**Background**
A maker of motion components wants its own servo motor for small machine axes: feeders, indexing tables, belt and screw drives. Machine builders need one that bolts to the common 80 mm face and runs on the maker's existing amplifier. The maker has press, winding, welding, machining, casting, moulding and electronics lines. It buys in forgings, extrusions, springs, gears, powder parts, magnets and bearings.

**Goals**
- 750 W: 2.39 N m continuous at 3000 rpm, 7.17 N m for 3 s, 5000 rpm at most.
- Serial position feedback of at least 16 bits a turn, with whole turns counted while power is off.
- Cogging below 0.05 N m.
- 20,000 motors a year, at a factory cost of 90 euros or less.

**Constraints**
- Machine face: pilot 70 h7; four M6 screws on a 90 mm circle, driven from behind. Shaft 16 h6, ending 40 mm from the face, with a 5 x 5 x 25 key and an M5 centre thread.
- At most 135 mm behind the face and 3 kg without cables. The body stays within the 80 mm square; cable outlets may stand 15 mm out of one side, loose cable not counted.
- Shaft load: 343 N across at the key's middle, 24 mm from the face, and 98 N along it either way. Bearing life 20,000 h at 3000 rpm.
- The amplifier runs on 200 V. It gives 104 V and 4.8 A at the rated point, 15 A for 3 s, and up to 400 Hz. For the encoder it has 5 V, a 3.6 V battery and RS-485.
- Air at 40 °C, mounted on an aluminium plate 250 x 250 x 6 mm. Winding at most 130 °C.
- IP55, leaving out the shaft opening and the plugs.
- Two cables, leaving toward the machine face, each standing a 50 N pull.
- No holding brake.

The designer's answer:

**What the brief comes down to**

The amplifier fixes the torque per ampere: 2.39 / 4.8 = 0.50 N m/A. The heat must leave mainly through the mounting face. The side load acts ahead of the front bearing, which therefore carries more than 343 N.

**Torque from 4.8 A**

1. *Eight poles, twelve teeth.* Eight poles need 200 Hz at 3000 rpm and 333 Hz at 5000. Ten would need 417 Hz, past the amplifier's 400.

2. *Stack 41 mm long, bore 45.* The rated shear at the bore is 2.39 / (2π × 0.0225² × 0.041) = 18 kPa, moderate for neodymium magnets. The stack is 82 sheets of 0.5 mm M400-50A.

3. *Separate wound teeth.* A one-piece ring wound by needle needs room for the needle in each slot, and would hold about 38 % copper. Single teeth are wound from outside: 36 turns of 0.9 mm wire on each give 72 × 0.636 / 86 = 53 %. Copper loss is about 45 W hot; at 38 % it would be 63 W, and the frame 13 K hotter. Beads and grooves on the yoke edges lock the teeth into a ring. I estimate 0.51 N m/A with warm magnets. The line voltage from the magnets is then 0.51 / √3 × 314 = 92 V at 3000 rpm. Hot resistance adds 5 V; whether the inductance still fits within the 104 V has to be worked out.

4. *Magnets on the surface, in two rows.* Twelve teeth and eight poles cog 24 times a turn, every 15°. Rows 7.5° apart oppose that first harmonic. One lamination serves both rows, because its ribs stand 3.75° off its tongue and the front pack is turned over. At 5000 rpm a 9.7 g magnet pulls about 52 N. A 0.2 mm glass-fibre band carries this at 8 × 52 / 2π / (0.2 × 20.5) = 16 MPa, where such tape stands several hundred, and leaves a 0.5 mm running gap.

**A body that carries heat and must clear the mounting screws**

5. *Extruded frame between two die-cast ends.* Billet ends would turn most of their metal into chips, which the cost aim rules out. A single cast pot with 1° of draft would lean 0.9 mm a side over the frame's 52 mm, where the wall is only 2.5, and 1.9 at the flutes. An extrusion has no draft and brings the corner flutes and keyway with it. Iron or steel would add some 0.8 kg to about 0.45 kg of housings, and use up the 3 kg limit. So the frame is 6063-T6 and the ends are A380.

6. *Corner flutes.* On frame and flange their walls stand 26.3 mm from the centre planes. A knurled M6 head may measure 10.22 mm, and on the 90 circle it reaches to 26.7. Walls at 26.6 would leave it 0.03 mm at the flute's root, which paint fills; at 26.3 it has 0.46, and 0.41 at the walls. It must enter the flute from the side, because the rounder flutes of the rear housing leave only 4.7 mm round its axis.

7. *Shrunk stator.* It measures 75.1 in a 75 H6 bore. Aluminium outgrows steel by 0.078 mm between 20 and 115 °C, about the smallest interference. A 2 mm key holds the ring if the fit loosens. At the flutes the wall is 1.9 mm. Were it so thin all round, the 0.022 mm of smallest interference left at 91 °C would still press with 0.022 / 75 × 69,000 × 1.9 / 37.5 = 1.0 MPa. At a friction of 0.1 that holds over 30 N m, against the 7.17 peak. Cold, I estimate 140 MPa of pull in the wall there, bending left out, and 6063-T6 yields at about 170; to be recalculated with bending, then tested.

**Bearings: short in front, fixed behind**

8. *A 6004 in front, under the coil ends.* It overlaps their end caps by 5.5 mm, which comes off the length. Bearing centres are 75.5 mm apart, so the front takes 343 × 106.5 / 75.5 = 484 N. With the 130 N wave washer the equivalent load is about 530 N, or some 31,000 h at 3000 rpm.

9. *A 6202 behind, fixed both ways.* Fixing the front one instead would let the code disc wander about 0.06 mm over a 70 K rise. The rear bearing takes 141 N across and 130 + 98 = 228 N along, about 24,000 h. The washer outweighs the 98 N pull, so the balls stay loaded. A screwed plate springs over the outer ring, and a circlip holds the inner.

10. *C45 shaft.* At the step behind the 16 mm end the side load bends it to 17 MPa, or 51 with a notch factor of 3; C45 stands some 200 in rotation. The key presses its hub with about 26 MPa at peak torque, where steel takes 100.

**Sixteen bits beside a hot motor**

11. *Optical disc for angle, magnet for turns.* A magnetic sensor alone is cheaper, but an error of 0.3° is some 55 steps of 16 bits. The disc's finest track has 256 lines, so each line is divided by 256. The disc is trued to 0.003 mm at 10.9 mm radius, which leaves about 1 arcmin; a calibration turn stores the rest. A small magnet in the hub's end drives the battery-fed turn counter.

12. *One reading head.* Carrier, lamp and board are bonded and tested on the bench. The horseshoe carrier slides in over the disc's rim, and two dowels locate it.

**Cables that do not spoil the closing of the motor**

13. *Soldered power cores.* A plug inside would put 15 A through contacts beside the winding. The cores go into a ring-shaped connection board, through a port open to the rear seam, so the housing slides over finished joints. Earth has its own screw on bare metal.

14. *One seal per outlet.* Each cap squeezes a rubber gasket and cable bush in one piece; collars set the squeeze. The encoder cable also has a crimped ferrule behind a rib. Its board plug passes the cover, so the cover comes off for service.

**Making**

- Laminations: stamped and interlocked in the die, which counts out whole packs.
- Frame: sawn extrusion, bored, faced, drilled in a jig, painted.
- Front flange and rear housing: die-cast with draft and 0.5 mm stock on machined faces, turned, drilled, painted.
- Shaft: turned, milled, ground. Encoder hub: turned brass.
- Balancing rings: sintered bronze. Bearing retainer: stamped C45, zinc-plated.
- Insulators, carrier, cover and caps: moulded PBT-GF30. One insulator serves both ends of a tooth.
- Gasket and labels: die-cut. Cable seals: compression-moulded NBR.
- Coils: enamelled copper wire, wound on the teeth. Boards: etched FR4.
- Bought: magnets, banding tape, bearings, washer, circlip, keys, dowels, screws, nuts, slot film, insulating tape, code disc, lamp, board spacers, cable ferrule, earth terminal, board socket, plugs and cable.

**Assembly and service**

1. Fit end caps and film to each tooth and wind it. Join the ring, solder the connection board, tape, impregnate and bake.
2. Fit the key and shrink the frame on at 160 °C. Press in the dowels.
3. Press rings and core packs on the shaft; glue, band and balance.
4. Build the rear end with bearing, retainer and earth terminal. Press on the front bearing, then the rear end, and fit the circlip.
5. Lay the washer and stator on the flange. Guide the rotor in, halt 30 mm short, solder the phase cores, close, and tighten four M4 x 85 screws.
6. Lock the hub, true the disc, fit the reading head and calibrate.
7. Plug in the encoder lead; close cover and caps; test, then fit the key and labels.

For repair, notches in both seams take a lever. The encoder is reached through four cover screws.

**Check against the brief**

- *2.39 N m continuous:* 4.8 × 0.51 = 2.45, but the 23 W lost outside the copper take 23 / 314 = 0.07. That leaves 2.38, just short: a few more sheets or stronger magnets must make it up; to be tested.
- *7.17 N m peak:* 15 × 0.51 = 7.65 before the iron saturates. The margin is thin; saturation to be calculated before release, and the torque to be tested.
- *5000 rpm:* 333 Hz is met. The magnets give 154 V there, against a 200 V supply; to be tested.
- *16 bits, turn counting:* provided for, but the board's detector, turn counter and RS-485 driver aren't in the model yet and must be added; accuracy to be tested.
- *Cogging:* to be tested.
- *Volume, cost:* dies and moulds suit 20,000 a year. Cost not costed, so the 90 euros stay open until all pieces are priced; extrusion, castings and the shared insulator and lamination serve it.
- *Machine face and shaft:* met, with pilot 69.98, shaft 16 x 40, key 5 x 5 x 25 and M5 thread. The largest M6 head, 10.22 mm, clears the walls of the frame's flute by 31.82 − 5.11 − 26.3 = 0.41 mm, before paint.
- *Length:* met, 121 mm of 135.
- *Section and outlets:* outlets met; the power cap stands 10.8 mm out, of 15. The section is not: frame and both ends fill the 80 mm unpainted, and must shrink by paint and tolerance. On the frame the rating label would stand 0.1 mm proud of the square. So it sits upright on the side of the rear housing, from 12 mm behind the seam, where 0.9° of draft gives 12 × tan 0.9° = 0.19 mm of room. The encoder cable leaves low behind the body and arches about 27 mm above its side, a nuisance in tight machines.
- *Mass:* estimated 2.2 to 2.5 kg; to be weighed.
- *Bearing life:* met by fatigue, 24,000 h at the rear. A grease must be chosen for some 90 °C, and its life to be tested.
- *Winding 130 °C:* 68 W × 0.75 K/W (assumed) + 40 puts the frame at 91 °C and the winding near 110; to be tested. The encoder board may reach 92 °C, so its parts must exceed the 85 °C grade.
- *IP55:* to be tested. With no shaft seal, an oily gearbox needs its own.
- *Cables toward the face:* met.
- *50 N pull:* to be tested. The power cable relies on its bonded bush and is the weaker; if it slips, it needs a ferrule too.
- *No brake:* the shaft turns freely without current.

design.py (build123d, millimetres) builds the pieces and their assembly, and ends with product, the parts list, where each made piece names the folder of its shop programs. Its other words: bodies: what moves as one, the first standing still; joins: how the copies of a body hold; joints: a tree, each at 0 in the pose drawn; cables: drawn only; order: each copy with the way it comes from, and how far; show: about six seconds of the product at work; stands: false if it is held, hung or bolted down; mounted: what a wall, door or bench holds; in_place: wound, tied or threaded where it sits; yearly: how many are made in a year; spec: the ratings, loads, sizes and flows of such a product; drives: what moves each axis; tools: tool points with their payload. Part 1 of 2:

FILE: design.py
import math

from build123d import *


# 750 W AC servo motor: 8 poles, 12 teeth, 2.39 N m at 3000 rpm and 4.8 A, optical serial encoder.
# Sizes named _X are stations along the motor's axis, from the mounting face toward the encoder.
# Pieces on that axis are built with z along it and y upward.

# Body
WIDTH = 80
HALF = WIDTH / 2
FLUTE = 26.3  # from the centre planes to the walls of the corner flutes, on frame and flange
FLUTE_R = 5.4  # clears the head of an ISO 4762 M6 mounting screw
HOUSING_FLUTE, HOUSING_FLUTE_R = 26.6, 6.5
LOBE_R = 2.5
FRAME_X, HOUSING_X, BACK_X, END_X = 9, 61, 92.5, 121
FRAME_L = HOUSING_X - FRAME_X
HOUSING_L = BACK_X - HOUSING_X
HOUSING_DRAFT = 0.9
FRAME_BORE, FRAME_CHAMFER = 75, 0.4  # H6
FRAME_STOP_D, FRAME_RECESS_L = 73, 2.5  # shoulder that the stator stops on, behind the front spigot's recess
RELIEF, RELIEF_FLAT, RELIEF_L = 0.25, 0.4, 0.9  # undercuts at the pilot's root and the stator's shoulder
PRY_W, PRY_GAP, PRY_DEPTH = 5, 1, 1  # notches in both seams, for levering the ends off
SPIGOT_D = FRAME_BORE - 0.05  # f7
SPIGOT_L = 2
STOCK, CAST_ROOT_R = 0.5, 0.6  # on cast faces that are machined, and the corners between them
LEAD_IN, EDGE_BREAK = 0.5, 0.3
TIE_PCD, TIE_ANGLE = 82, 59  # body screws, M4
TIE_D, TIE_L, TIE_HOLE = 4, 85, 4.5
TIE_SEAT_D, TIE_SEAT_DEPTH = 7.5, 5
DOWEL_D, DOWEL_L, DOWEL_ANGLE = 2, 8, 23  # clocks both ends on the frame
DOWEL_TIGHT, DOWEL_FREE, DOWEL_DEPTH = 1.98, 2.1, 4.5

# Mounting face: 80 mm servo flange, pilot 70 h7, PCD 90
FLANGE_T, FLANGE_R = 8, 7
MOUNT_PCD, MOUNT_HOLE, MOUNT_CHAMFER = 90, 7, 0.3
PILOT_D, PILOT_L = 69.98, 3
SHAFT_HOLE, SHAFT_HOLE_CAST = 21, 19
FRONT_FLOOR_X, FRONT_HUB_X, FRONT_HUB_R, FRONT_HUB_BEVEL = -1, 10.5, 24.5, 1.9  # the bevel keeps the hub away from the coil ends
FLANGE_RIBS, FLANGE_WEB_X, FLANGE_ROOM_X, FLANGE_ROOM_R, FLANGE_CORE_L = 8, 2.5, 4.6, 35.8, 7

# Bearings: bore, inner ring's outside, outside, width
FRONT_BEARING = (20, 27, 42, 12)  # 6004, floating, slim enough to reach in under the coil ends
REAR_BEARING = (15, 21.4, 35, 11)  # 6202, fixed
WAVE_OD, WAVE_ID, WAVE_T, WAVE_H, WAVES = 41.9, 35.3, 0.46, 2, 4  # 3.4 high when free: 130 N, more than the rated pull
FRONT_BEARING_X = FRONT_FLOOR_X + WAVE_H
REAR_BEARING_X = 77
SEAT_PLAY = 0.01  # H6 housing seats and k5 journals, on the diameter
NIP, HUB_FACE_R = 0.2, 34.2  # the rear bearing stands out of its faced hub, 0.08 at its least width, and the retainer springs over it
REAR_HUB_X = REAR_BEARING_X + NIP
REAR_HUB_Z, REAR_SHOULDER_Z = REAR_HUB_X - HOUSING_X, REAR_BEARING_X + REAR_BEARING[3] - HOUSING_X
BOSS_THREAD_L, CAP_THREAD_L = 6, 3.3  # blind, so that no screw hole leads past a seal
REAR_HUB_R, REAR_HOLE, REAR_WALL, REAR_ROOM_R, LOBE_CORE_L = 20.3, 24, 3, 36.4, 26
RETAINER_T, RETAINER_ID, RETAINER_OD, RETAINER_EAR_R = 1.52, 30, 40, 4.2
EARTH_R, EARTH_D, EARTH_DEPTH = 30, 3, 7  # earth boss
LUG_T, LUG_L, LUG_BARREL, LUG_ANGLE = 0.75, 9, 3.3, 70  # earth terminal
PORT_X, PORT_D, PORT_DEPTH, GROMMET_WALL, GROMMET_L = 71.5, 9, 5.5, 0.8, 4.2  # way of the power cores, open to the seam so that the housing slides over them

# Stator: 0.48 ohm a phase cold, 7.5 A/mm2 and about 68 W of loss at the rated point.
# On a 250 x 250 x 6 aluminium plate in air at 40 C the frame reaches about 90 C and the winding 110 C (class B).
SHEET, SHEETS, TEETH = 0.5, 82, 12  # the die counts sheets to length, within 0.25
STACK_X, STACK_L = 17, SHEETS * SHEET
STATOR_OD, STATOR_BORE = FRAME_BORE + 0.1, 45  # shrink fit that lasts to a frame at 115 C
YOKE_AT, SHOULDER_AT, TOOTH_W = 33.2, 23.9, 6  # along and across a tooth
TIP_ANGLE, TIP_T = 12, 1
LOCK_AT, LOCK_D, LOCK_OUT, LOCK_PLAY = 35.95, 1.3, 0.4, 0.02  # undercut bead and groove on the yoke's edges
DIMPLE_D, DIMPLE_H, DIMPLE_GRIP, DIMPLES_AT = 1.5, 0.25, 0.02, (26, 30.5)  # half-shears that interlock the sheets in the die
SHEET_PILOT_AT, SHEET_PILOT_D = 34.2, 1.5  # the die's pilot hole, which also takes the insulator's pin
STATOR_KEY_W, STATOR_KEY_L, STATOR_KEY_AT = 2, 20, 36.45  # DIN 6885 B key in a tooth's back
FRAME_KEYWAY_TO, KEYWAY_PLAY = 38.7, 0.15  # its groove comes with the frame's extrusion
FIRST_TOOTH, SLOT_ANGLE = 15, 180 / TEETH
FILM, FILM_BEND, FILM_PAST = 0.19, 0.2, 2.3  # slot liner; it stands past the stack for 2.5 of creepage
FLAP_GAP, FLAP_LAP = 0.16, (24, 26.4)  # its flaps: how far from the slot's middle, and the radii between which they overlap
OUTER_CHEEK, INNER_CHEEK, CHEEK_R, CHEEK_HALF = 9.5, 5.8, 35.2, 8.65  # insulator's heights over the stack, and its outer cheek
PEG_AT, PEG_D, PEG_H, PEG_PLAY, INSULATOR_PIN_L = 34.1, 1.8, 2.5, 0.1, 2  # the pegs locate the connection board
WIRE, WIRE_TOLERANCE, ENAMEL, WIRE_PITCH = 0.9, 0.009, 0.04, 1  # IEC 60317 winding wire, grade 2, 0.989 at most over the enamel
LAYER_PITCH = WIRE_PITCH * math.sin(math.radians(60))
FIRST_ROW, FIRST_LAYER, COIL_BEND, BEND_GROWTH = 32.5, 3.7, 1.3, 0.3
CROSSING, CLIMB, HEAD_PITCH = 0.45, 0.15, 1.05  # rear heads: share of a row that the first corner moves on, lift into a new layer, height of a layer
JUMP = (0.2, 1.23)  # share and lift of the head that crosses a finished layer
LAYERS = [(0, 9), (8.5, 9), (0, 9), (5.5, 6), (0, 3)]  # first row and turns: 36 in all, 0.51 N m/A with the magnets at 100 C
LEAD_JOG_ANGLE, LEAD_JOGS = 45, (1, 0.8)  # start and end lead step out into slots of the outer cheek
BOARD_T = 1.6
LEAD_L = OUTER_CHEEK + BOARD_T + 0.6
LINK_OD, LINK_ID = 2 * CHEEK_R, 46  # connection board, which the rotor passes
LINK_X = STACK_X + STACK_L + OUTER_CHEEK
LEAD_HOLE, PHASE_HOLE = 1.2, 1.4  # for the coils' leads and the power cable's 0.75 mm2 cores
TAPE_T, TAPE_W = 0.2, 10  # round the rear cheeks and the board's edge
TAPE_X = LINK_X + BOARD_T + 0.6 - TAPE_W
PHASE_PLACES = {"U": (31, -15), "V": (28.5, -25), "W": (26, -35)}  # radius and angle at which each core is soldered in

# Rotor
POLES, SKEW = 8, 7.5
CORE_OD, CORE_BORE, CORE_RIB_W, CORE_RIB_H = 34, 22, 0.8, 0.6
TONGUE_W, TONGUE_AT, SPLINE_PLAY, SPLINE_AT = 4, 9.9, 0.04, 9.7  # tongue in the core's bore and its groove in the shaft
MAGNET_R, MAGNET_EDGE, MAGNET_ARC, GLUE = 21.8, 4, 41.5, 0.03
BAND_T = 0.2  # leaves a running gap of 0.5
RING_OD, RING_T, RING_HOLE, RING_PCD = 42, 2.5, 3, 29  # balancing rings; their holes clear the end sheets' half-shears

# Shaft: end 16 h6 x 40 with a DIN 6885 key 5 x 5 x 25 and an M5 centre thread
NOSE_D, NOSE_X, NOSE_END_X = 16, -40, -4
NOSE_THREAD, NOSE_THREAD_L, NOSE_DRILL_L = 5, 10, 13
KEY_W, KEY_L, KEY_DEPTH, KEY_X = 5, 25, 3, -24
COLLAR_D, WAIST_D, KNURL_D = 24.5, 19, CORE_BORE + 0.06
COLLAR_X = FRONT_BEARING_X + FRONT_BEARING[3]
KNURL_X, KNURL_END_X = STACK_X - RING_T, STACK_X + STACK_L + RING_T + 1
SPLINE_END_X = KNURL_END_X + 2
CLIP_X = REAR_BEARING_X + REAR_BEARING[3]
CLIP_GROOVE, CLIP_SLOT, CLIP_T = 14.3, 1.1, 1  # DIN 471 15 x 1
STUB_X, STUB_END_X, STUB_D, STUB_FLAT, FLAT_X = 92, 100, 5.99, 2.5, 94  # 6 g5

# Encoder
HUB_D, HUB_L, HUB_BORE, HUB_NOSE_D, HUB_NOSE_L, HUB_SCREW_Z = 13.5, 11.6, 6, 11.4, 1, 4.5  # the nose leaves the disc 0.1 each way to be trued
SET_SCREW_D, SET_SCREW_L = 3, 4
COUNT_MAGNET_D, COUNT_MAGNET_T, MAGNET_SEAT = 8, 2, 8.1
MAGNET_SEAT_Z = HUB_L + HUB_NOSE_L - COUNT_MAGNET_T
DISC_OD, DISC_ID, DISC_T, TRACK_R = 26, 11.6, 1, 10.9  # three-track disc of the iC-PN2656 detector
CARRIER_R, CARRIER_T, CARRIER_H, CARRIER_MOUTH, CARRIER_HORN = 17.8, 1.5, 14, 14.2, 4  # a horseshoe that slides in under the disc
POST_R, POST_D, POST_HOLE, POST_COLLAR_D, POST_COLLAR_H = 15.5, 4, 2.2, 6, 3  # metal spacers under the board's screws
REST_R, REST_ANGLE, REST_D = 15.8, 28, 4.2  # rests on both sides of the detector
HEAD_DOWEL_L, HEAD_DOWEL_IN, HEAD_DOWEL_FREE = 18, 1.5, 2.02  # dowels from the housing through the rests into the board
LAMP_D, LAMP_L, LAMP_FLANGE, LAMP_TAB, LAMP_TAB_ANGLE = 4.7, 5.5, (5.5, 0.3), 1, 45  # JEDEC TO-46
LAMP_SEAT_D, LAMP_SEAT_L, LAMP_Z = 5.9, 2.5, 3  # takes the largest TO-46 flange, 5.84
LAMP_WIRE, LAMP_LEAD_R, LAMP_PITCH, LAMP_HOLE = 0.44, 15.9, 2.54, 0.8
PCB_R, PCB_NOTCH_R = 18.2, 5.4
PCB_X = BACK_X + CARRIER_H
SOCKET_Y, SOCKET_W, SOCKET_T, SOCKET_H = 11.15, 9, 4.5, 4.9  # Molex Pico-Clasp, seven poles at 1.0 pitch

# Encoder cover
GASKET_T, SEAL_T, SEAL_GAP = 1, 1.1, 0.8  # the cover's gasket is squeezed 20%, the caps' seals 27%
COVER_STOP_D, CAP_STOP_D, STOP_PLAY = 4.4, 4, 0.1  # collars through the seals, on which the screws tighten
SQUEEZE = SEAL_T - SEAL_GAP
COVER_X = BACK_X + SEAL_GAP
COVER_L = END_X - COVER_X
FOOT, FOOT_NOTCH, FOOT_ROOT_R, FOOT_LOBE_R, FOOT_T = 24.2, 15.8, 5.5, 1.2, 2.8
CUP_R, CUP_WALL, CUP_ROOT_R, SCALLOP_R, COVER_DRAFT = 20.7, 1.7, 0.4, 3, 1
COVER_PCD, COVER_SCREW_D, COVER_HOLE = 43, 2.5, 2.9
BOSS_HALF, BOSS_NOSE, BOSS_LOW, BOSS_TOP, BOSS_STEP_X = 9.9, 5.2, 21.3, 23.6, 104.5
NUT_SLOT_W, NUT_SLOT_LOW, NUT_SLOT_TOP = 4.1, 19.7, 21.7
NUT_AF, NUT_T = 4, 1.6
NUT_GRIP, NUT_RIB_R = 3.9, 0.4  # crush ribs keep the nuts in their slots
WIRE_WAY_X, WIRE_WAY_L, WIRE_WAY_W = 113.6, 9.8, 5  # passes the board plug on its finished lead

# Cable caps; the power cap's outline is a half plan, along the axis and across it
CAP_SCREW_D, CAP_HOLE, CAP_RECESS_R, CAP_DRAFT = 2, 2.4, 2.5, 1.5
POWER_PLAN = [(-15.6, 7.8), (-11, 10.8), (12, 10.8), (16.7, 7.6)]
POWER_LEDGE, POWER_H, POWER_SLOPE_AT = 2.7, 10, 3.8
POWER_NOSE, POWER_TAIL = 6.8, 7.1
POWER_SCREW_AT, POWER_SCREW_Y = 8, 7.8
POWER_CABLE, POWER_CORE, POWER_CORE_BEND, POWER_BUSH_L = 7, 1.6, 5.1, 10
ENCODER_CAP_X = 114
ENCODER_R, ENCODER_NOSE, ENCODER_TAIL, ENCODER_SEAL_RIM = 8.7, -8.2, 6.3, 0.3  # a round base with a flat tail
ENCODER_ROOF = [(-9, -1.6, -5), (-7, 1.2, -1.3), (-5, 1.2, 0), (-3, 0.6, 0), (-1, 0.2, 0), (1, 0, 0), (3, 0, 0), (5, 0, 0), (7, 0, 0)]  # along the cap: rise of its middle and of its sides
ENCODER_CORNER_R, ENCODER_EDGE_R = 1, 0.4
ENCODER_LEDGE, ENCODER_H, ENCODER_HOOD = 2.3, 6.7, 6.1
ENCODER_SCREW_Y = 6.3
ENCODER_CABLE, ENCODER_CORE, ENCODER_BUSH_L = 4.6, 0.7, 2.9
FERRULE_D, FERRULE_L, FERRULE_AT = 5.6, 2.5, -4.05  # crimped on the sheath and caught behind a rib of the cap
POWER_WALL, ENCODER_WALL, BUSH_WALL = 1.4, 1.2, 1.05

# Labels
LABEL_T = 0.1
RATING_LABEL, RATING_LABEL_X, RATING_LABEL_UP = (18, 32.5), 82, 1  # on the rear housing, whose draft keeps it within the square
WARNING_LABEL = (17, 24)

# Screws with captive washers, JIS B 1188: thread d: pitch, plain washer, spring washer, head (diameter, height); each is one solid
SEMS = {2: (0.4, (4.3, 0.4), (3.9, 0.5), (3.5, 1.3)), 2.5: (0.45, (5.2, 0.5), (4.8, 0.6), (4.5, 1.7)), 3: (0.5, (6, 0.5), (5.5, 0.7), (5.5, 2))}
CAP_SCREW_L, COVER_SCREW_L, RETAINER_SCREW_L, EARTH_SCREW_L, BOARD_SCREW_L = 7, 10, 8, 8, 20  # 7 lies between the preferred lengths
NUT_SCREW_L = 8

# Plugs
SIGNAL_PLUG, SIGNAL_NOSE = (14, 8, 26), (10.5, 5, 7.5)  # width, thickness, length; the nose is an IEEE 1394 six-pole shell
PLUG_NECK, PLUG_SHOULDER = 9, (11.3, 14)  # the neck's width, and where the shoulders begin and end
PLUG_MOUTH, PLUG_ENTRY = 5.6, 3  # the cable's flared hole
PLUG_KEY_AT, PLUG_KEY_W, PLUG_KEY_OUT, PLUG_KEY_GAP = 7.3, 6.2, 1.2, 0.4  # a release key on each narrow side
PLUG_SLOTS_AT, PLUG_SLOT = (2.7, 19.5), (5.4, 0.8)  # windows of the cable clamp and of the latch
POWER_PLUG, POWER_PLUG_PITCH = (9.8, 9.8, 14), 4.2  # four poles

ON_FLOOR = (Align.CENTER, Align.CENTER, Align.MIN)
HANGING = (Align.CENTER, Align.CENTER, Align.MAX)


def polar(radius, angle):
    return radius * math.cos(math.radians(angle)), radius * math.sin(math.radians(angle))


def turned(point, angle):
    return tuple(Vector(*point).rotate(Axis.Z, angle))[:2]


def four(diameter, angle):
    return [polar(diameter / 2, angle + 90 * k) for k in range(4)]


def both_sides(half):
    """A whole outline, anticlockwise, from its half on the +y side."""
    return [(x, -y) for x, y in half] + half[::-1]


def outline(points, radius=0, plane=Plane.XY):
    with BuildSketch(plane) as sketch:
        clockwise = sum(a[0] * b[1] - a[1] * b[0] for a, b in zip(points, [*points[1:], points[0]])) < 0
        Polygon(*(points[::-1] if clockwise else points), align=None)
        if radius:
            fillet(sketch.vertices(), radius)
    return sketch.sketch


def half_section(points, radius=0):
    """A profile of (radius, z) to revolve."""
    return outline(points, radius, Plane.XZ)


def drafted(sketch, height, angle, radius=0):
    """Each face of the sketch extruded, its sides leaning in by the draft angle, its corners rounded."""
    solids = []
    for face in sketch.faces():
        seat = Plane(face)
        with BuildPart() as prism:
            extrude(face, amount=height)
            if angle:
                draft(prism.solid().faces().filter_by(lambda f: abs(f.normal_at().dot(seat.z_dir)) < 0.5), seat, math.copysign(angle, height))
            if radius:
                fillet(prism.edges().filter_by(lambda e: abs(e.tangent_at().dot(seat.z_dir)) > 0.5), radius)
        solids += prism.solids()
    return Part(solids)


def fluted(half, flute, root_r, lobe_r, z=0):
    """A square with a rounded notch in each corner."""
    with BuildSketch(Plane.XY.offset(z)) as sketch:
        Rectangle(2 * half, 2 * flute)
        Rectangle(2 * flute, 2 * half)
        fillet(sketch.vertices().sort_by_distance((0, 0, 0))[:4], root_r)
        fillet(sketch.vertices().sort_by_distance((0, 0, 0))[-8:], lobe_r)
    return sketch.sketch


def drilled_depth(d, thread_l):
    return thread_l + 1.6 * SEMS[d][0]


def blind_thread(d, length):
    with BuildPart() as hole:
        Cylinder(d / 2, length, align=ON_FLOOR)
        Cylinder((d - SEMS[d][0]) / 2, drilled_depth(d, length), align=ON_FLOOR)
    return hole.part


def pry_notches(z, height):
    """One on each side of a casting, from the cast face of its seam."""
    with BuildSketch(Plane.XY.offset(z)) as notches:
        with Locations((-HALF, 0), (HALF, 0)):
            Rectangle(2 * PRY_DEPTH, PRY_W)
    return drafted(notches.sketch, height, 5, 0.4)


TIES = four(TIE_PCD, TIE_ANGLE)
MOUNTS = four(MOUNT_PCD, 45)
COVER_SCREWS = four(COVER_PCD, 45)
DOWEL = polar(TIE_PCD / 2 - 0.5, DOWEL_ANGLE)
LOBES = four(TIE_PCD, 90 - TIE_ANGLE)
EARTH = (-EARTH_R, 0)
POSTS = [(POST_R, 0), (-POST_R, 0)]
RESTS = [polar(REST_R, -90 + side * REST_ANGLE) for side in (-1, 1)]
LAMP_LEADS = [(side * LAMP_PITCH / 2, -LAMP_LEAD_R) for side in (-1, 1)]
TOOTH_ANGLES = [FIRST_TOOTH + 360 / TEETH * k for k in range(TEETH)]
POWER_SCREWS = [(end * POWER_SCREW_AT, side * POWER_SCREW_Y) for end in (-1, 1) for side in (-1, 1)]
ENCODER_SCREWS = [(0, side * ENCODER_SCREW_Y) for side in (-1, 1)]


# ---------------------------------------------------------------- housings

def flange_casting():
    pilot, spigot, seat = PILOT_D / 2 + STOCK, SPIGOT_D / 2 + STOCK, FRONT_BEARING[2] / 2 - STOCK
    spigot_end = FRAME_X + SPIGOT_L
    with BuildPart() as casting:
        with BuildSketch(Plane.XY.offset(FLANGE_T), mode=Mode.PRIVATE) as plate:
            RectangleRounded(WIDTH, WIDTH, FLANGE_R)
        add(drafted(plate.sketch, -FLANGE_T - STOCK, 1.7))
        chamfer(casting.edges().group_by(Axis.Z)[0], STOCK + EDGE_BREAK)  # deeper than the stock, so that the mounting face keeps a broken edge
        add(drafted(fluted(HALF, FLUTE, FLUTE_R, LOBE_R, FLANGE_T), FRAME_X - FLANGE_T + STOCK, 5))
        add(pry_notches(FRAME_X + STOCK, -PRY_GAP - STOCK), mode=Mode.SUBTRACT)
        # pilot and spigot
        revolve(half_section([(0, -PILOT_L), (pilot - 0.1, -PILOT_L), (pilot + 0.1, 0), (spigot + 0.1, FLANGE_T), (spigot - 0.1, spigot_end), (0, spigot_end)]))
        # room for the coil ends round the bearing hub, recess inside the pilot, cored bearing seat
        revolve(half_section([(FRONT_HUB_R + 0.3, FLANGE_ROOM_X), (FLANGE_ROOM_R - 0.1, FLANGE_ROOM_X), (FLANGE_ROOM_R + 0.6, 16), (SHAFT_HOLE / 2, 16), (SHAFT_HOLE / 2, FRONT_HUB_X),
                              (FRONT_HUB_R - FRONT_HUB_BEVEL, FRONT_HUB_X), (FRONT_HUB_R, FRONT_HUB_X - FRONT_HUB_BEVEL)], 0.8), mode=Mode.SUBTRACT)
        revolve(half_section([(25, -6), (33, -6), (32, -1), (26, -1)], 1), mode=Mode.SUBTRACT)
        revolve(half_section([(0, -PILOT_L), (SHAFT_HOLE_CAST / 2, -PILOT_L), (SHAFT_HOLE_CAST / 2 + 0.3, FRONT_FLOOR_X + STOCK),
                              (seat - 0.4, FRONT_FLOOR_X + STOCK), (seat + 0.2, spigot_end), (0, spigot_end)]), mode=Mode.SUBTRACT)
        # roots of the pilot and of the bearing seat, in the stock that is turned off
        fillet(casting.edges().filter_by(GeomType.CIRCLE).filter_by(lambda e: e.is_closed and e.radius > SHAFT_HOLE / 2).filter_by_position(Axis.Z, -STOCK - 0.01, 0.01 - STOCK), CAST_ROOT_R)
        # pockets between the ribs
        with BuildSketch(Plane.XY.offset(FLANGE_ROOM_X), mode=Mode.PRIVATE) as pockets:
            Circle(FLANGE_ROOM_R - 1.2)
            Circle(FRONT_HUB_R + 1.2, mode=Mode.SUBTRACT)
            with PolarLocations(30, FLANGE_RIBS):
                Rectangle(20, 2.5, mode=Mode.SUBTRACT)
        add(drafted(pockets.sketch, FLANGE_WEB_X - FLANGE_ROOM_X, 6, 1.5), mode=Mode.SUBTRACT)
        fillet(casting.edges().filter_by_position(Axis.Z, FLANGE_WEB_X - 0.01, FLANGE_WEB_X + 0.01), 1)
        # the lobes are cored out under the frame
        with Locations(*[(x, y, FRAME_X + STOCK) for x, y in LOBES]):
            Cone(2.2, 2.7, FLANGE_CORE_L, align=HANGING, mode=Mode.SUBTRACT)
        with Locations(*[(x, y, FRAME_X + STOCK) for x, y in TIES]):
            Cone(1.1, 1.55, FLANGE_CORE_L, align=HANGING, mode=Mode.SUBTRACT)
        with Locations(*[(x, y, -STOCK) for x, y in MOUNTS]):
            Cone(MOUNT_HOLE / 2 - 0.8, MOUNT_HOLE / 2 - 0.3, FLANGE_T + STOCK, align=ON_FLOOR, mode=Mode.SUBTRACT)
    return casting.part


def make_front_flange():
    pilot, spigot, seat = PILOT_D / 2, SPIGOT_D / 2, (FRONT_BEARING[2] + SEAT_PLAY) / 2
    spigot_end = FRAME_X + SPIGOT_L
    with BuildPart() as flange:
        add(flange_casting())
        revolve(half_section([(pilot - LEAD_IN, -PILOT_L), (WIDTH, -PILOT_L), (WIDTH, 0), (pilot - RELIEF, 0), (pilot - RELIEF, -RELIEF_FLAT), (pilot, -RELIEF_L),
                              (pilot, LEAD_IN - PILOT_L)]), mode=Mode.SUBTRACT)
        revolve(half_section([(spigot, FRAME_X), (WIDTH, FRAME_X), (WIDTH, spigot_end), (spigot - LEAD_IN, spigot_end), (spigot, spigot_end - LEAD_IN)]), mode=Mode.SUBTRACT)
        revolve(half_section([(0, -PILOT_L), (SHAFT_HOLE / 2, -PILOT_L), (SHAFT_HOLE / 2, FRONT_FLOOR_X), (seat, FRONT_FLOOR_X),
                              (seat, FRONT_HUB_X - LEAD_IN), (seat + LEAD_IN, FRONT_HUB_X), (0, FRONT_HUB_X)]), mode=Mode.SUBTRACT)
        with Locations(*[(x, y, FLANGE_T) for x, y in MOUNTS]):
            CounterSinkHole(MOUNT_HOLE / 2, MOUNT_HOLE / 2 + MOUNT_CHAMFER, counter_sink_angle=90)
        for places, hole in ((MOUNTS, MOUNT_HOLE), (TIES, TIE_D)):  # chamfered, so that no burr stands on the mounting face
            with Locations(*[Location((x, y, 0), (180, 0, 0)) for x, y in places]):
                CounterSinkHole(hole / 2, hole / 2 + EDGE_BREAK, counter_sink_angle=90)
        with Locations((*DOWEL, FRAME_X)):
            Cylinder(DOWEL_FREE / 2, DOWEL_DEPTH, align=HANGING, mode=Mode.SUBTRACT)
    return flange.part


def frame_keyway():
    with BuildSketch() as groove:
        RectangleRounded(FRAME_KEYWAY_TO, STATOR_KEY_W + KEYWAY_PLAY, 0.3, rotation=FIRST_TOOTH, align=(Align.MIN, Align.CENTER))
    return groove.sketch


def make_frame():
    bore, edge, stop, stop_z = FRAME_BORE / 2, FRAME_CHAMFER, FRAME_STOP_D / 2, STACK_X - FRAME_X
    with BuildPart() as frame:
        extrude(fluted(HALF, FLUTE, FLUTE_R, LOBE_R), amount=FRAME_L)
        revolve(half_section([(0, 0), (bore + edge, 0), (bore, edge), (bore, FRAME_RECESS_L), (stop, FRAME_RECESS_L), (stop, stop_z), (bore + RELIEF, stop_z),
                              (bore + RELIEF, stop_z + RELIEF_FLAT), (bore, stop_z + RELIEF_L), (bore, FRAME_L - edge), (bore + edge, FRAME_L), (0, FRAME_L)]), mode=Mode.SUBTRACT)
        extrude(frame_keyway(), amount=FRAME_L, mode=Mode.SUBTRACT)
        with Locations(*TIES):
            Hole(TIE_HOLE / 2)
        with Locations((*DOWEL, 0), (*DOWEL, FRAME_L)):
            Cylinder(DOWEL_TIGHT / 2, 2 * DOWEL_DEPTH, mode=Mode.SUBTRACT)
        with Locations(*[Location((y, HALF, FRAME_L + x), (90, 0, 0)) for x, y in POWER_SCREWS if x < 0]):
            Cylinder(CAP_SCREW_D / 2, 12, mode=Mode.SUBTRACT)
    return frame.part


def housing_casting():
    spigot, seat, hole = SPIGOT_D / 2 + STOCK, REAR_BEARING[2] / 2 - STOCK, REAR_HOLE / 2 - STOCK
    floor, hub, shoulder, end = HOUSING_L - REAR_WALL, REAR_HUB_Z - STOCK, REAR_SHOULDER_Z - STOCK, HOUSING_L + STOCK
    with BuildPart() as pad:  # under the power cap
        extrude(outline(both_sides([(-STOCK, POWER_PLAN[2][1] + 0.4), *POWER_PLAN[2:]]), 0, Plane.ZX.offset(HALF - 1)), amount=2)
        add(drafted(fluted(HALF + STOCK, HOUSING_FLUTE, HOUSING_FLUTE_R, LOBE_R, -STOCK), HOUSING_L, HOUSING_DRAFT), mode=Mode.INTERSECT)
    with BuildPart() as room:
        revolve(half_section([(0, -6), (REAR_ROOM_R + 0.1, -6), (REAR_ROOM_R - 0.7, floor), (REAR_HUB_R + 0.6, floor), (REAR_HUB_R, hub), (0, hub)]))
        fillet(room.edges().group_by(Axis.Z)[-1], 1.5)
        # ribs with the bosses of the retainer's, the cover's and the earth screws
        with BuildSketch(Plane.XY.offset(floor), mode=Mode.PRIVATE) as ribs:
            with PolarLocations(COVER_PCD / 2, 4, 45):
                Circle(3.8)
                Rectangle(17, 3.4, align=(Align.MIN, Align.CENTER))
            with Locations(EARTH):
                Circle(4)
                Rectangle(8, 4, align=(Align.MAX, Align.CENTER))
        add(drafted(ribs.sketch, hub - floor, 2.7, 1), mode=Mode.SUBTRACT)
        revolve(half_section([(0, hub), (seat + 0.2, hub), (seat - 0.35, shoulder), (hole + 0.2, shoulder), (hole - 0.2, end), (0, end)]))
        fillet(room.edges().filter_by(lambda e: e.is_closed).filter_by_position(Axis.Z, shoulder - 0.01, shoulder + 0.01), STOCK)
    with BuildPart() as casting:
        add(drafted(fluted(HALF, HOUSING_FLUTE, HOUSING_FLUTE_R, LOBE_R, -STOCK), HOUSING_L + 2 * STOCK, HOUSING_DRAFT))
        chamfer(casting.edges().group_by(Axis.Z)[-1], STOCK + EDGE_BREAK)  # deeper than the stock, so that the faced back keeps a broken edge
        with Locations((0, 0, -SPIGOT_L)):
            Cone(spigot - 0.1, spigot + 0.1, SPIGOT_L, align=ON_FLOOR)
        add(pad.part)
        add(room.part, mode=Mode.SUBTRACT)
        add(pry_notches(-STOCK, PRY_GAP + STOCK), mode=Mode.SUBTRACT)
        # the plain lobes are cored out; the others get leads for the body screws from both ends
        with Locations(*[(x, y, -STOCK) for x, y in LOBES]):
            Cone(2.7, 1.85, LOBE_CORE_L, align=ON_FLOOR, mode=Mode.SUBTRACT)
        with Locations(*[(x, y, -STOCK) for x, y in TIES]):
            Cone(2, 1.4, 12, align=ON_FLOOR, mode=Mode.SUBTRACT)
        with Locations(*[(x, y, end) for x, y in TIES]):
            Cone(2.6, 3, TIE_SEAT_DEPTH, align=HANGING, mode=Mode.SUBTRACT)
        with Locations(*[(x, y, end - TIE_SEAT_DEPTH) for x, y in TIES]):
            Cone(1.4, 2, 12, align=HANGING, mode=Mode.SUBTRACT)
    return casting.part


def make_rear_housing():
    spigot, seat, hole = SPIGOT_D / 2, (REAR_BEARING[2] + SEAT_PLAY) / 2, REAR_HOLE / 2
    with BuildPart() as housing:
        add(housing_casting())
        split(bisect_by=Plane.XY.offset(HOUSING_L), keep=Keep.BOTTOM)
        split(bisect_by=Plane.ZX.offset(HALF), keep=Keep.BOTTOM)
        revolve(half_section([(spigot - LEAD_IN, -SPIGOT_L), (WIDTH, -SPIGOT_L), (WIDTH, 0), (spigot, 0), (spigot, LEAD_IN - SPIGOT_L)]), mode=Mode.SUBTRACT)
        revolve(half_section([(0, 0), (HUB_FACE_R, 0), (HUB_FACE_R, REAR_HUB_Z), (seat + LEAD_IN, REAR_HUB_Z), (seat, REAR_HUB_Z + LEAD_IN), (seat, REAR_SHOULDER_Z),
                              (hole, REAR_SHOULDER_Z), (hole, HOUSING_L), (0, HOUSING_L)]), mode=Mode.SUBTRACT)
        with Locations(*[(x, y, HOUSING_L) for x, y in TIES]):
            CounterBoreHole(TIE_HOLE / 2, TIE_SEAT_D / 2, TIE_SEAT_DEPTH)
        with Locations(*[Location((x, y, z), (tilt, 0, 0)) for x, y in COVER_SCREWS for z, tilt in ((REAR_HUB_Z, 0), (HOUSING_L, 180))]):
            add(blind_thread(COVER_SCREW_D, BOSS_THREAD_L), mode=Mode.SUBTRACT)
        with Locations(*POSTS):
            Hole(CAP_SCREW_D / 2)
        with Locations(*RESTS):
            Hole(HEAD_DOWEL_FREE / 2)
        with Locations((*EARTH, REAR_HUB_Z)):
            add(blind_thread(EARTH_D, EARTH_DEPTH), mode=Mode.SUBTRACT)
        with Locations(DOWEL):
            Cylinder(DOWEL_FREE / 2, DOWEL_DEPTH, align=ON_FLOOR, mode=Mode.SUBTRACT)
        with Locations(*[Location((y, HALF, x), (90, 0, 0)) for x, y in POWER_SCREWS if x > 0]):
            add(blind_thread(CAP_SCREW_D, CAP_THREAD_L), mode=Mode.SUBTRACT)
        with BuildSketch(Plane.ZX.offset(HALF)):
            SlotCenterToCenter(2 * (PORT_X - HOUSING_X), PORT_D)
        extrude(amount=-PORT_DEPTH, mode=Mode.SUBTRACT)
    return housing.part


# ---------------------------------------------------------------- cover, caps, seals, labels

def cup_inside():
    with BuildSketch() as sketch:
        Circle(CUP_R - CUP_WALL)
        with Locations(*COVER_SCREWS):
            Circle(SCALLOP_R + CUP_WALL - 0.1, mode=Mode.SUBTRACT)
    return sketch.sketch


def cover_room():
    with BuildPart() as room:
        add(drafted(cup_inside(), COVER_L - CUP_WALL, COVER_DRAFT, 1))
        fillet(room.edges().group_by(Axis.Z)[-1], 0.7)
    return room.part


def cover_ports():
    """The ways of the cap's two screws and of the encoder's cores, down through the boss."""
    with BuildSketch(Plane.ZX.offset(BOSS_TOP)) as way:
        with Locations((WIRE_WAY_X - COVER_X, 0)):
            RectangleRounded(WIRE_WAY_L, WIRE_WAY_W, 0.6)
    with BuildPart() as ports:
        with BuildSketch(Plane.ZX.offset(BOSS_TOP)):
            with Locations(*[(ENCODER_CAP_X - COVER_X, y) for _, y in ENCODER_SCREWS]):
                Circle(CAP_HOLE / 2)
        extrude(amount=NUT_SLOT_LOW - 0.8 - BOSS_TOP)
        add(drafted(way.sketch, CUP_R - 2 * CUP_WALL - BOSS_TOP, 1))
    return ports.part


def make_encoder_cover():
    screw_z, step_z = ENCODER_CAP_X - COVER_X, BOSS_STEP_X - COVER_X
    with BuildSketch() as section:
        Circle(CUP_R)
        with Locations(*COVER_SCREWS):
            Circle(SCALLOP_R, mode=Mode.SUBTRACT)
        Rectangle(2 * BOSS_HALF, BOSS_TOP + 4, align=(Align.CENTER, Align.MIN))
    slots = [(y, (NUT_SLOT_LOW + NUT_SLOT_TOP) / 2) for _, y in ENCODER_SCREWS]
    with BuildSketch(Plane.XY.offset(COVER_L)) as nut_slots:
        with Locations(*slots):
            Rectangle(NUT_SLOT_W + 0.1, NUT_SLOT_TOP - NUT_SLOT_LOW + 0.1)
    with BuildPart() as rib:
        revolve(half_section([(0, -3), (NUT_RIB_R, -3), (NUT_RIB_R, 1.2), (NUT_RIB_R / 2, 3.5), (0, 3.5)]))
    with BuildPart() as cover:
        add(drafted(section.sketch, COVER_L, COVER_DRAFT, 1.4))
        fillet(cover.edges().group_by(Axis.Z)[-1], 0.3)
        split(bisect_by=Plane.ZX.offset(BOSS_TOP), keep=Keep.BOTTOM)
        # the boss steps down in front of the cap's seat
        extrude(outline(both_sides([(-1, BOSS_HALF + 1), (step_z + 3.5, BOSS_HALF + 1), (step_z, BOSS_NOSE)]), 0, Plane.ZX.offset(BOSS_LOW)), amount=5, mode=Mode.SUBTRACT)
        add(drafted(fluted(FOOT, FOOT_NOTCH, FOOT_ROOT_R, FOOT_LOBE_R), FOOT_T, 2))
        fillet(cover.faces().filter_by(Axis.Z).filter_by_position(Axis.Z, FOOT_T - 0.01, FOOT_T + 0.01)[0].outer_wire().edges(), 0.6)
        fillet(cover.faces().filter_by(Axis.Z).filter_by_position(Axis.Z, FOOT_T - 0.01, FOOT_T + 0.01)[0].inner_wires()[0].edges(), CUP_ROOT_R)
        add(cover_room(), mode=Mode.SUBTRACT)
        add(drafted(nut_slots.sketch, screw_z - COVER_L - 2.5, 0.5), mode=Mode.SUBTRACT)
        with BuildSketch(Plane.XY.offset(screw_z), mode=Mode.PRIVATE) as cores:  # thin the boss behind the nuts' stops
            with Locations(*slots):
                Rectangle(2.6, 1.6)
        add(drafted(cores.sketch, step_z + 4.2 - screw_z, 0.5), mode=Mode.SUBTRACT)
        with Locations(*[(y + side * (NUT_GRIP / 2 + NUT_RIB_R), NUT_SLOT_TOP - NUT_T / 2, screw_z) for y, _ in slots for side in (-1, 1)]):
            add(rib.part)
        add(cover_ports(), mode=Mode.SUBTRACT)
        with Locations(*COVER_SCREWS):
            Cylinder(COVER_STOP_D / 2, SEAL_GAP, align=HANGING)
            Hole(COVER_HOLE / 2)
    return cover.part


def make_cover_gasket():
    with BuildPart() as gasket:
        extrude(fluted(FOOT + 0.2, FOOT_NOTCH + 0.2, FOOT_ROOT_R - 0.2, FOOT_LOBE_R + 0.2), amount=GASKET_T)
        extrude(cup_inside(), amount=GASKET_T, mode=Mode.SUBTRACT)
        with Locations(*COVER_SCREWS):
            Hole((COVER_STOP_D + STOP_PLAY) / 2)
    return gasket.part


def arch(x, cable, grow, low):
    """Section of a cable bush, across the cable, over a seat at z = low."""
    radius = cable / 2 + BUSH_WALL
    with BuildSketch(Plane.YZ.offset(x)) as sketch:
        with BuildLine():
            side = Vector(polar(radius + grow, 4)) + Vector(0, low + radius)
            other = Vector(-side.X, side.Y)
            ThreePointArc(side, (0, low + 2 * radius + grow), other)
            spread = (side.Y - low) * math.tan(math.radians(4))
            Polyline(other, (other.X - spread, low), (side.X + spread, low), side)
        make_face()
    return sketch.sketch


def power_hood():
    """Plan of the power cap's hood, between its four screw recesses."""
    with BuildSketch() as sketch:
        add(outline(both_sides(POWER_PLAN)))
        offset(amount=-0.1, kind=Kind.INTERSECTION)
        for x, y in POWER_SCREWS:
            with Locations((x, y)):
                Circle(CAP_RECESS_R, mode=Mode.SUBTRACT)
            with Locations((x + math.copysign(10 - CAP_RECESS_R, x), y + math.copysign(5, y)), (x + math.copysign(10, x), math.copysign((POWER_TAIL if x > 0 else POWER_NOSE) + 5, y))):
                Rectangle(20, 10, mode=Mode.SUBTRACT)
    return sketch.sketch


def power_cap_side(drop):
    """Side view of the hood, its flat and its slope lowered by drop."""
    front, tail = POWER_PLAN[0][0] - 1, POWER_PLAN[-1][0] + 1
    fall = (POWER_H - POWER_LEDGE - 0.3) / (POWER_PLAN[-1][0] - POWER_SLOPE_AT)
    knee = POWER_SLOPE_AT - drop * math.tan(math.atan(fall) / 2)
    with BuildSketch(Plane.XZ) as sketch:
        Polygon((front, -5), (tail, -5), (tail, POWER_H - drop - fall * (tail - knee)), (knee, POWER_H - drop), (front, POWER_H - drop), align=None)
        fillet(sketch.vertices().group_by(Axis.Y)[-1].sort_by(Axis.X)[-1], 3 - drop)
    return sketch.sketch


def power_cap_room():
    front, tail, bay = POWER_PLAN[0][0], POWER_PLAN[-1][0], POWER_SCREW_AT - CAP_RECESS_R - POWER_WALL
    wide, lane = POWER_PLAN[1][1] - POWER_WALL - 0.1, POWER_SCREW_Y - CAP_RECESS_R - POWER_WALL + 0.1
    with BuildPart() as room:
        add(drafted(outline(both_sides([(-bay, wide), (bay, wide), (bay, lane), (tail - POWER_WALL, lane)])), POWER_H, CAP_DRAFT, 0.8))
        extrude(power_cap_side(POWER_WALL), amount=HALF, both=True, mode=Mode.INTERSECT)
        extrude(arch(front - 1, POWER_CABLE, -SQUEEZE, -SEAL_GAP), amount=2 - bay - front, dir=(1, 0, 0))
    return room.part


def make_power_cap():
    with BuildPart() as cap:
        add(drafted(power_hood(), POWER_H + 1, CAP_DRAFT, 1))
        extrude(power_cap_side(0), amount=HALF, both=True, mode=Mode.INTERSECT)
        top = [edge for face in cap.faces() if face.normal_at().Z > 0.5 for edge in face.edges()]
        fillet([edge for edge in top if top.count(edge) == 1], 0.5)
        add(drafted(outline(both_sides(POWER_PLAN)), POWER_LEDGE, CAP_DRAFT, 2))
        add(power_cap_room(), mode=Mode.SUBTRACT)
        with Locations(*POWER_SCREWS):
            Cylinder(CAP_STOP_D / 2, SEAL_GAP, align=HANGING)
            Hole(CAP_HOLE / 2)
    return cap.part


def encoder_cap_room():
    """Tunnel of the bush, a rib notched for the sheath, the ferrule's bay, and the lane of the cores."""
    front, tail, lane = ENCODER_NOSE, ENCODER_TAIL, ENCODER_SCREW_Y - CAP_RECESS_R - ENCODER_WALL
    bay, bay_end = FERRULE_D / 2 + 0.3, FERRULE_AT + FERRULE_L
    with BuildPart() as room:
        add(drafted(outline(both_sides([(FERRULE_AT - 0.1, bay), (bay_end, bay), (bay_end + 1, lane), (tail - ENCODER_WALL - 0.1, lane)])), ENCODER_H - ENCODER_WALL, CAP_DRAFT, 0.3))
        extrude(arch(front - 1, ENCODER_CABLE, -SQUEEZE, -SEAL_GAP), amount=ENCODER_BUSH_L + 1.1, dir=(1, 0, 0))
        extrude(arch(front, ENCODER_CABLE, 0.05 - BUSH_WALL, -SEAL_GAP), amount=bay_end - front, dir=(1, 0, 0))
    return room.part


def encoder_plan(inset=0, corner_r=0):
    with BuildSketch() as sketch:
        with Locations((ENCODER_NOSE + ENCODER_R, 0)):
            Circle(ENCODER_R - inset)
        split(bisect_by=Plane.YZ.offset(ENCODER_TAIL - inset), keep=Keep.BOTTOM)
        if corner_r:
            fillet(sketch.vertices(), corner_r)
    return sketch.sketch


def encoder_roof():
    """Flat over the tail, crowned over the bush, and rounding down toward the cable."""
    wide = ENCODER_HOOD + 0.2
    with BuildPart() as roof:
        for x, middle, side in ENCODER_ROOF:
            with BuildSketch(Plane.YZ.offset(x)):
                with BuildLine():
                    crown = Bezier((-wide, ENCODER_H + side), (0, ENCODER_H + 2 * middle - side), (wide, ENCODER_H + side))
                    Polyline(crown @ 1, (wide, -1), (-wide, -1), crown @ 0)
                make_face()
        loft()
    return roof.part


def make_encoder_cap():
    with BuildSketch() as hood:
        add(encoder_plan())
        Rectangle(WIDTH, 2 * ENCODER_HOOD, mode=Mode.INTERSECT)
        with Locations(*ENCODER_SCREWS):
            Circle(CAP_RECESS_R, mode=Mode.SUBTRACT)
    with BuildPart() as cap:
        add(drafted(hood.sketch, ENCODER_H + 2, CAP_DRAFT, ENCODER_CORNER_R))
        add(encoder_roof(), mode=Mode.INTERSECT)
        fillet(cap.faces().sort_by(Axis.Z)[-1].edges(), ENCODER_EDGE_R)
        add(drafted(encoder_plan(inset=0.1), ENCODER_LEDGE, CAP_DRAFT, ENCODER_CORNER_R))  # the screws' ledges run out into the hood
        add(encoder_cap_room(), mode=Mode.SUBTRACT)
        with Locations(*ENCODER_SCREWS):
            Cylinder(CAP_STOP_D / 2, SEAL_GAP, align=HANGING)
            Hole(CAP_HOLE / 2)
    return cap.part


def cap_seal(plan, rim, screws, cable, bush_l, window):
    """Gasket and cable bush in one, which stays on its lead; the cap squeezes the bush onto the sheath."""
    front = plan.bounding_box().min.X + 0.6
    with BuildPart() as seal:
        with BuildSketch():
            add(plan)
            offset(amount=rim)
            add(window, mode=Mode.SUBTRACT)
            with Locations(*screws):
                Circle((CAP_STOP_D + STOP_PLAY) / 2, mode=Mode.SUBTRACT)
        extrude(amount=SEAL_T)
        extrude(arch(front, cable, 0, 0), amount=bush_l - 0.6)
        with BuildSketch(Plane.YZ.offset(front)):
            with Locations((0, cable / 2 + BUSH_WALL)):
                Circle(cable / 2)
        extrude(amount=bush_l, mode=Mode.SUBTRACT)
    return seal.part


def make_power_seal():
    port, bore = PORT_X - HOUSING_X, PORT_D - 2 * GROMMET_WALL
    with BuildSketch() as window:
        with Locations((port, 0)):
            Circle(bore / 2)
    with BuildPart() as seal:
        add(cap_seal(outline(both_sides(POWER_PLAN), 2), 0.2, POWER_SCREWS, POWER_CABLE, POWER_BUSH_L, window.sketch))
        with Locations((port, 0, -GROMMET_L)):  # lines the port in the casting
            add(ring(PORT_D, bore, GROMMET_L))
    return seal.part


def make_encoder_seal():
    window = outline(both_sides([(FERRULE_AT - 0.2, WIRE_WAY_W / 2 + 0.2), (WIRE_WAY_X + WIRE_WAY_L / 2 - ENCODER_CAP_X, WIRE_WAY_W / 2 + 0.2)]), 0.6)
    return cap_seal(encoder_plan(corner_r=ENCODER_CORNER_R), ENCODER_SEAL_RIM, ENCODER_SCREWS, ENCODER_CABLE, ENCODER_BUSH_L, window)


def label(size):
    with BuildPart() as film:
        with BuildSketch():
            RectangleRounded(*size, 0.5)
        extrude(amount=LABEL_T)
    return film.part


def make_rating_label():
    return label(RATING_LABEL)


def make_warning_label():
    return label(WARNING_LABEL)


# ---------------------------------------------------------------- stator

def interlocked(flat, places):
    """A sheet with half-shears: each peg is pressed into the pit of the next sheet."""
    with BuildPart() as sheet:
        extrude(flat, amount=SHEET, dir=(0, 0, 1))
        with Locations(*[(x, y, SHEET) for x, y in places]):
            Cylinder((DIMPLE_D + DIMPLE_GRIP) / 2, DIMPLE_H, align=ON_FLOOR)
        with Locations(*places):
            Cylinder(DIMPLE_D / 2, DIMPLE_H, align=ON_FLOOR, mode=Mode.SUBTRACT)
    return sheet.part


TOOTH_TIP = polar(STATOR_BORE / 2 + TIP_T, TIP_ANGLE)
TOOTH_SIDE = [TOOTH_TIP, (SHOULDER_AT, TOOTH_W / 2), (YOKE_AT, TOOTH_W / 2)]
STATOR_DIMPLES = [(x, 0) for x in DIMPLES_AT]

def stator_blank():
    outer, bore = STATOR_OD / 2, STATOR_BORE / 2
    with BuildSketch() as flat:
        with BuildLine():
            for side in (-1, 1):
                Polyline(polar(bore, side * TIP_ANGLE), *[(x, side * y) for x, y in TOOTH_SIDE], (YOKE_AT, side * YOKE_AT * math.tan(math.radians(SLOT_ANGLE))), polar(outer, side * SLOT_ANGLE))
            ThreePointArc(polar(outer, -SLOT_ANGLE), (outer, 0), polar(outer, SLOT_ANGLE))
            ThreePointArc(polar(bore, -TIP_ANGLE), (bore, 0), polar(bore, TIP_ANGLE))
        make_face()
        with Locations(turned((LOCK_AT, LOCK_OUT), SLOT_ANGLE)):
            Circle((LOCK_D - LOCK_PLAY) / 2)
        with Locations(turned((LOCK_AT, LOCK_OUT), -SLOT_ANGLE)):
            Circle(LOCK_D / 2, mode=Mode.SUBTRACT)
        fillet(flat.vertices(), 0.25)
        with Locations((STATOR_KEY_AT, 0)):
            RectangleRounded(STATOR_KEY_W, STATOR_KEY_W, 0.25, align=(Align.MIN, Align.CENTER), mode=Mode.SUBTRACT)
        fillet(flat.vertices().group_by(Axis.X)[-1], 0.25)
        with Locations((SHEET_PILOT_AT, 0)):
            Circle(SHEET_PILOT_D / 2, mode=Mode.SUBTRACT)
    return flat.sketch


def make_stator_lamination():
    return interlocked(stator_blank(), STATOR_DIMPLES)


def liner_corners():
    """Middle line of the film: short flap, tooth shoulder, flank, yoke, and the long flap that laps over the short one."""
    outer_flap = FLAP_GAP + FILM / 2
    inner_flap = outer_flap + FILM + 0.03
    along_slot, along_shoulder = Vector(polar(1, SLOT_ANGLE)), (Vector(TOOTH_SIDE[1]) - Vector(TOOTH_TIP)).normalized()
    start, end = turned((FLAP_LAP[1], -inner_flap), SLOT_ANGLE), turned((FLAP_LAP[0], -outer_flap), SLOT_ANGLE)
    walls = [Axis(start, along_slot), Axis(Vector(TOOTH_TIP) + along_shoulder.rotate(Axis.Z, 90) * FILM / 2, along_shoulder),
             Axis((0, (TOOTH_W + FILM) / 2), (1, 0)), Axis((YOKE_AT - FILM / 2, 0), (0, 1)), Axis(end, along_slot)]
    return [Vector(start), *[a.intersect(b) for a, b in zip(walls, walls[1:])], Vector(end)]


def make_slot_liner():
    """One unbroken film round each side of a coil, against the iron and against the next phase; z = 0 is the stack's middle."""
    with BuildPart() as liner:
        with BuildLine() as middle:
            FilletPolyline(*liner_corners(), radius=FILM_BEND + FILM / 2)
        with BuildSketch(Plane(middle.wire() @ 0, x_dir=(0, 0, 1), z_dir=middle.wire() % 0)):
            Rectangle(STACK_L + 2 * FILM_PAST, FILM)
        sweep(path=middle.wire())
    return liner.part


def make_insulator():
    """End cap of a tooth. Its foot has the tooth's plan and backs the liners' ends; saddle and cheeks stand above them."""
    inner, outer = FIRST_ROW - WIRE_PITCH * (LAYERS[1][0] + 0.5), FIRST_ROW + WIRE_PITCH / 2
    saddle_r, bore = COIL_BEND - WIRE / 2, STATOR_BORE / 2
    with BuildSketch() as foot:
        add(outline(both_sides([polar(bore - 1, TIP_ANGLE), *TOOTH_SIDE, (YOKE_AT, CHEEK_HALF), (HALF, CHEEK_HALF)]), 0.25))
        Circle(CHEEK_R, mode=Mode.INTERSECT)
        Circle(bore, mode=Mode.SUBTRACT)
    with BuildSketch(Plane.XY.offset(FILM_PAST)) as inner_cheek:
        Rectangle(inner, 2 * TOOTH_TIP[1] + 0.4, align=(Align.MIN, Align.CENTER))
        Circle(bore, mode=Mode.SUBTRACT)
    with BuildSketch(Plane.XY.offset(FILM_PAST)) as outer_cheek:
        with Locations((outer, 0)):
            Rectangle(HALF, 2 * CHEEK_HALF, align=(Align.MIN, Align.CENTER))
        Circle(CHEEK_R, mode=Mode.INTERSECT)
        with Locations(*COIL_LEADS):  # slots that pinch the enamelled leads and hold them upright
            Rectangle(HALF, WIRE + ENAMEL, mode=Mode.SUBTRACT)
    with BuildSketch() as pocket:  # cores the saddle and clears the end sheet's half-shears
        with Locations((sum(DIMPLES_AT) / 2, 0)):
            Rectangle(DIMPLES_AT[1] - DIMPLES_AT[0] + 2 * DIMPLE_D, TOOTH_W / 2)
    with BuildPart() as insulator:
        extrude(foot.sketch, amount=FILM_PAST)
        add(drafted(inner_cheek.sketch, INNER_CHEEK - FILM_PAST, 0.5))
        add(drafted(outer_cheek.sketch, OUTER_CHEEK - FILM_PAST, 0.5))
        with BuildSketch(Plane.YZ.offset(inner - 0.3)):
            with Locations((0, FILM_PAST)):
                SlotOverall(TOOTH_W - 0.1, 2 * saddle_r)
        extrude(amount=outer - inner + 0.6)
        add(drafted(pocket.sketch, FILM_PAST - 0.6, 2, 0.5), mode=Mode.SUBTRACT)
        with Locations((PEG_AT, 0, OUTER_CHEEK - 1)):
            add(pin(PEG_D, PEG_H + 1, 0.4))
        with Locations((SHEET_PILOT_AT, 0, -INSULATOR_PIN_L)):
            add(pin(SHEET_PILOT_D - 0.05, INSULATOR_PIN_L + 1, 0.3))
    return insulator.part


def coil_legs():
    """The wire's straights, from the start lead to the end lead; z = 0 is the stack's middle.
    The layers nest in the slots and at the front, and cross to the next row at the rear.
    The top layer crosses at the front, so that its last turn comes up at the outer cheek."""
    end, top = STACK_L / 2 + FILM_PAST, len(LAYERS) - 1
    downs = [(FIRST_ROW - WIRE_PITCH * (row + turn * (-1) ** layer), layer) for layer, (row, turns) in enumerate(LAYERS) for turn in range(turns)]
    nested = len(downs) - LAYERS[top][1]
    ups = [*downs[:nested], *downs[nested + 1:], downs[nested]]
    legs, z = [], end

    def half_turn(leg, head_x, head_z, next_y, radius):
        """Along one slot and over the tooth's end; gives the height at which the next leg starts."""
        x, y = leg
        corner_z, inward = head_z - math.copysign(radius, head_z), math.copysign(radius, y)
        legs.extend([((x, y, z), (x, y, corner_z)), ((head_x, y - inward, head_z), (head_x, next_y + inward, head_z))])
        return corner_z

    for (x, layer), (up_x, _), (next_x, next_layer) in zip(downs, ups, [*downs[1:], ups[-1]]):
        y, radius = FIRST_LAYER + layer * LAYER_PITCH, COIL_BEND + layer * BEND_GROWTH
        front = min(layer, top - 1) * LAYER_PITCH + WIRE_PITCH * ((layer == top) + (up_x > x))
        z = half_turn((x, y), (x + up_x) / 2, -end - COIL_BEND - front, -y, radius - 2 * BEND_GROWTH * (up_x > x))
        jump = abs(next_x - up_x) > WIRE_PITCH  # over the finished layer, to where a short layer begins
        share, lift = JUMP if jump else (1, CLIMB) if next_layer > layer else (CROSSING, 0)
        z = half_turn((up_x, -y), up_x + (next_x - up_x) * share, end + COIL_BEND + (layer + lift) * HEAD_PITCH, FIRST_LAYER + next_layer * LAYER_PITCH, radius)
    legs[-2:] = [(legs[-2][0], (up_x, -y, end))]
    angle, tip = math.radians(LEAD_JOG_ANGLE), STACK_L / 2 + LEAD_L
    start, finish = [((x + jog, y, end + jog / math.tan(angle) + 2 * COIL_BEND * math.tan(angle / 2)), (x + jog, y, tip)) for (x, y, _), jog in zip((legs[0][0], legs[-1][1]), LEAD_JOGS)]
    return [start[::-1], *legs, finish]


def bent_wire(legs):
    """Straights, each joined to the next by a quarter turn of a helix, or by a jog if it goes on the same way."""
    with BuildLine() as wire:
        lines = [Line(*leg) for leg in legs]
        for a, b in zip(lines, lines[1:]):
            chord, ahead, after = b @ 0 - a @ 1, a % 1, b % 0
            radius = chord.dot(ahead)
            rise = chord - (ahead + after) * radius
            helix = [a @ 1 + after * (radius - x) + ahead * y + rise * k / 4 for k in (1, 2, 3) for x, y in [polar(radius, 90 * k / 4)]]
            Spline(a @ 1, *(helix if ahead != after else []), b @ 0, tangents=(ahead, after), tangent_scalars=(1, 1))
    return wire.wire()


def make_coil():
    legs = coil_legs()
    with BuildPart() as coil:
        with BuildSketch(Plane(legs[0][0])):
            Circle((WIRE + WIRE_TOLERANCE) / 2)  # the thickest copper that the standard allows
        sweep(path=bent_wire(legs))
    return coil.part


COIL_LEADS = [coil_legs()[k][0][:2] for k in (0, -1)]
COIL_STARTS, COIL_ENDS = ([turned(lead, angle) for angle in TOOTH_ANGLES] for lead in COIL_LEADS)
PHASE_PADS = {phase: polar(*place) for phase, place in PHASE_PLACES.items()}


def ring(outside, inside, length):
    with BuildPart() as part:
        with BuildSketch():
            Circle(outside / 2)
            Circle(inside / 2, mode=Mode.SUBTRACT)
        extrude(amount=length)
    return part.part


def make_connection_board():
    with BuildPart() as board:
        add(ring(LINK_OD, LINK_ID, BOARD_T))
        with Locations(*COIL_STARTS, *COIL_ENDS):
            Hole(LEAD_HOLE / 2)
        with Locations(*PHASE_PADS.values()):
            Hole(PHASE_HOLE / 2)
        with BuildSketch():
            with PolarLocations(CHEEK_R, TEETH, FIRST_TOOTH):
                SlotCenterToCenter(2 * (CHEEK_R - PEG_AT), PEG_D + PEG_PLAY)
        extrude(amount=BOARD_T, mode=Mode.SUBTRACT)
    return board.part


def make_stator_tape():
    return ring(LINK_OD + 2 * TAPE_T, LINK_OD, TAPE_W)


def make_stator_key():
    with BuildPart() as key:
        Box(STATOR_KEY_W, STATOR_KEY_W + 0.02, STATOR_KEY_L, align=(Align.MIN, Align.CENTER, Align.CENTER))  # tight in the tooth's groove
        chamfer(key.edges(), 0.25)
    return key.part


# ---------------------------------------------------------------- rotor

FRONT_JOURNAL, REAR_JOURNAL = FRONT_BEARING[0] + SEAT_PLAY, REAR_BEARING[0] + SEAT_PLAY
SHAFT_FRONT = [(NOSE_D / 2 - LEAD_IN, NOSE_X), (NOSE_D / 2, NOSE_X + LEAD_IN), (NOSE_D / 2, NOSE_END_X),
               (FRONT_JOURNAL / 2 - LEAD_IN, NOSE_END_X), (FRONT_JOURNAL / 2, NOSE_END_X + LEAD_IN), (FRONT_JOURNAL / 2, COLLAR_X), (COLLAR_D / 2, COLLAR_X)]
SHAFT_REAR = [(STUB_D / 2 - 0.3, STUB_END_X), (STUB_D / 2, STUB_END_X - 0.3), (STUB_D / 2, STUB_X),
              (REAR_JOURNAL / 2 - LEAD_IN, STUB_X), (REAR_JOURNAL / 2, STUB_X - LEAD_IN), (REAR_JOURNAL / 2, REAR_BEARING_X),
              (WAIST_D / 2, REAR_BEARING_X), (WAIST_D / 2, KNURL_END_X + 2), (KNURL_D / 2, KNURL_END_X), (KNURL_D / 2, KNURL_X), (COLLAR_D / 2, KNURL_X)]
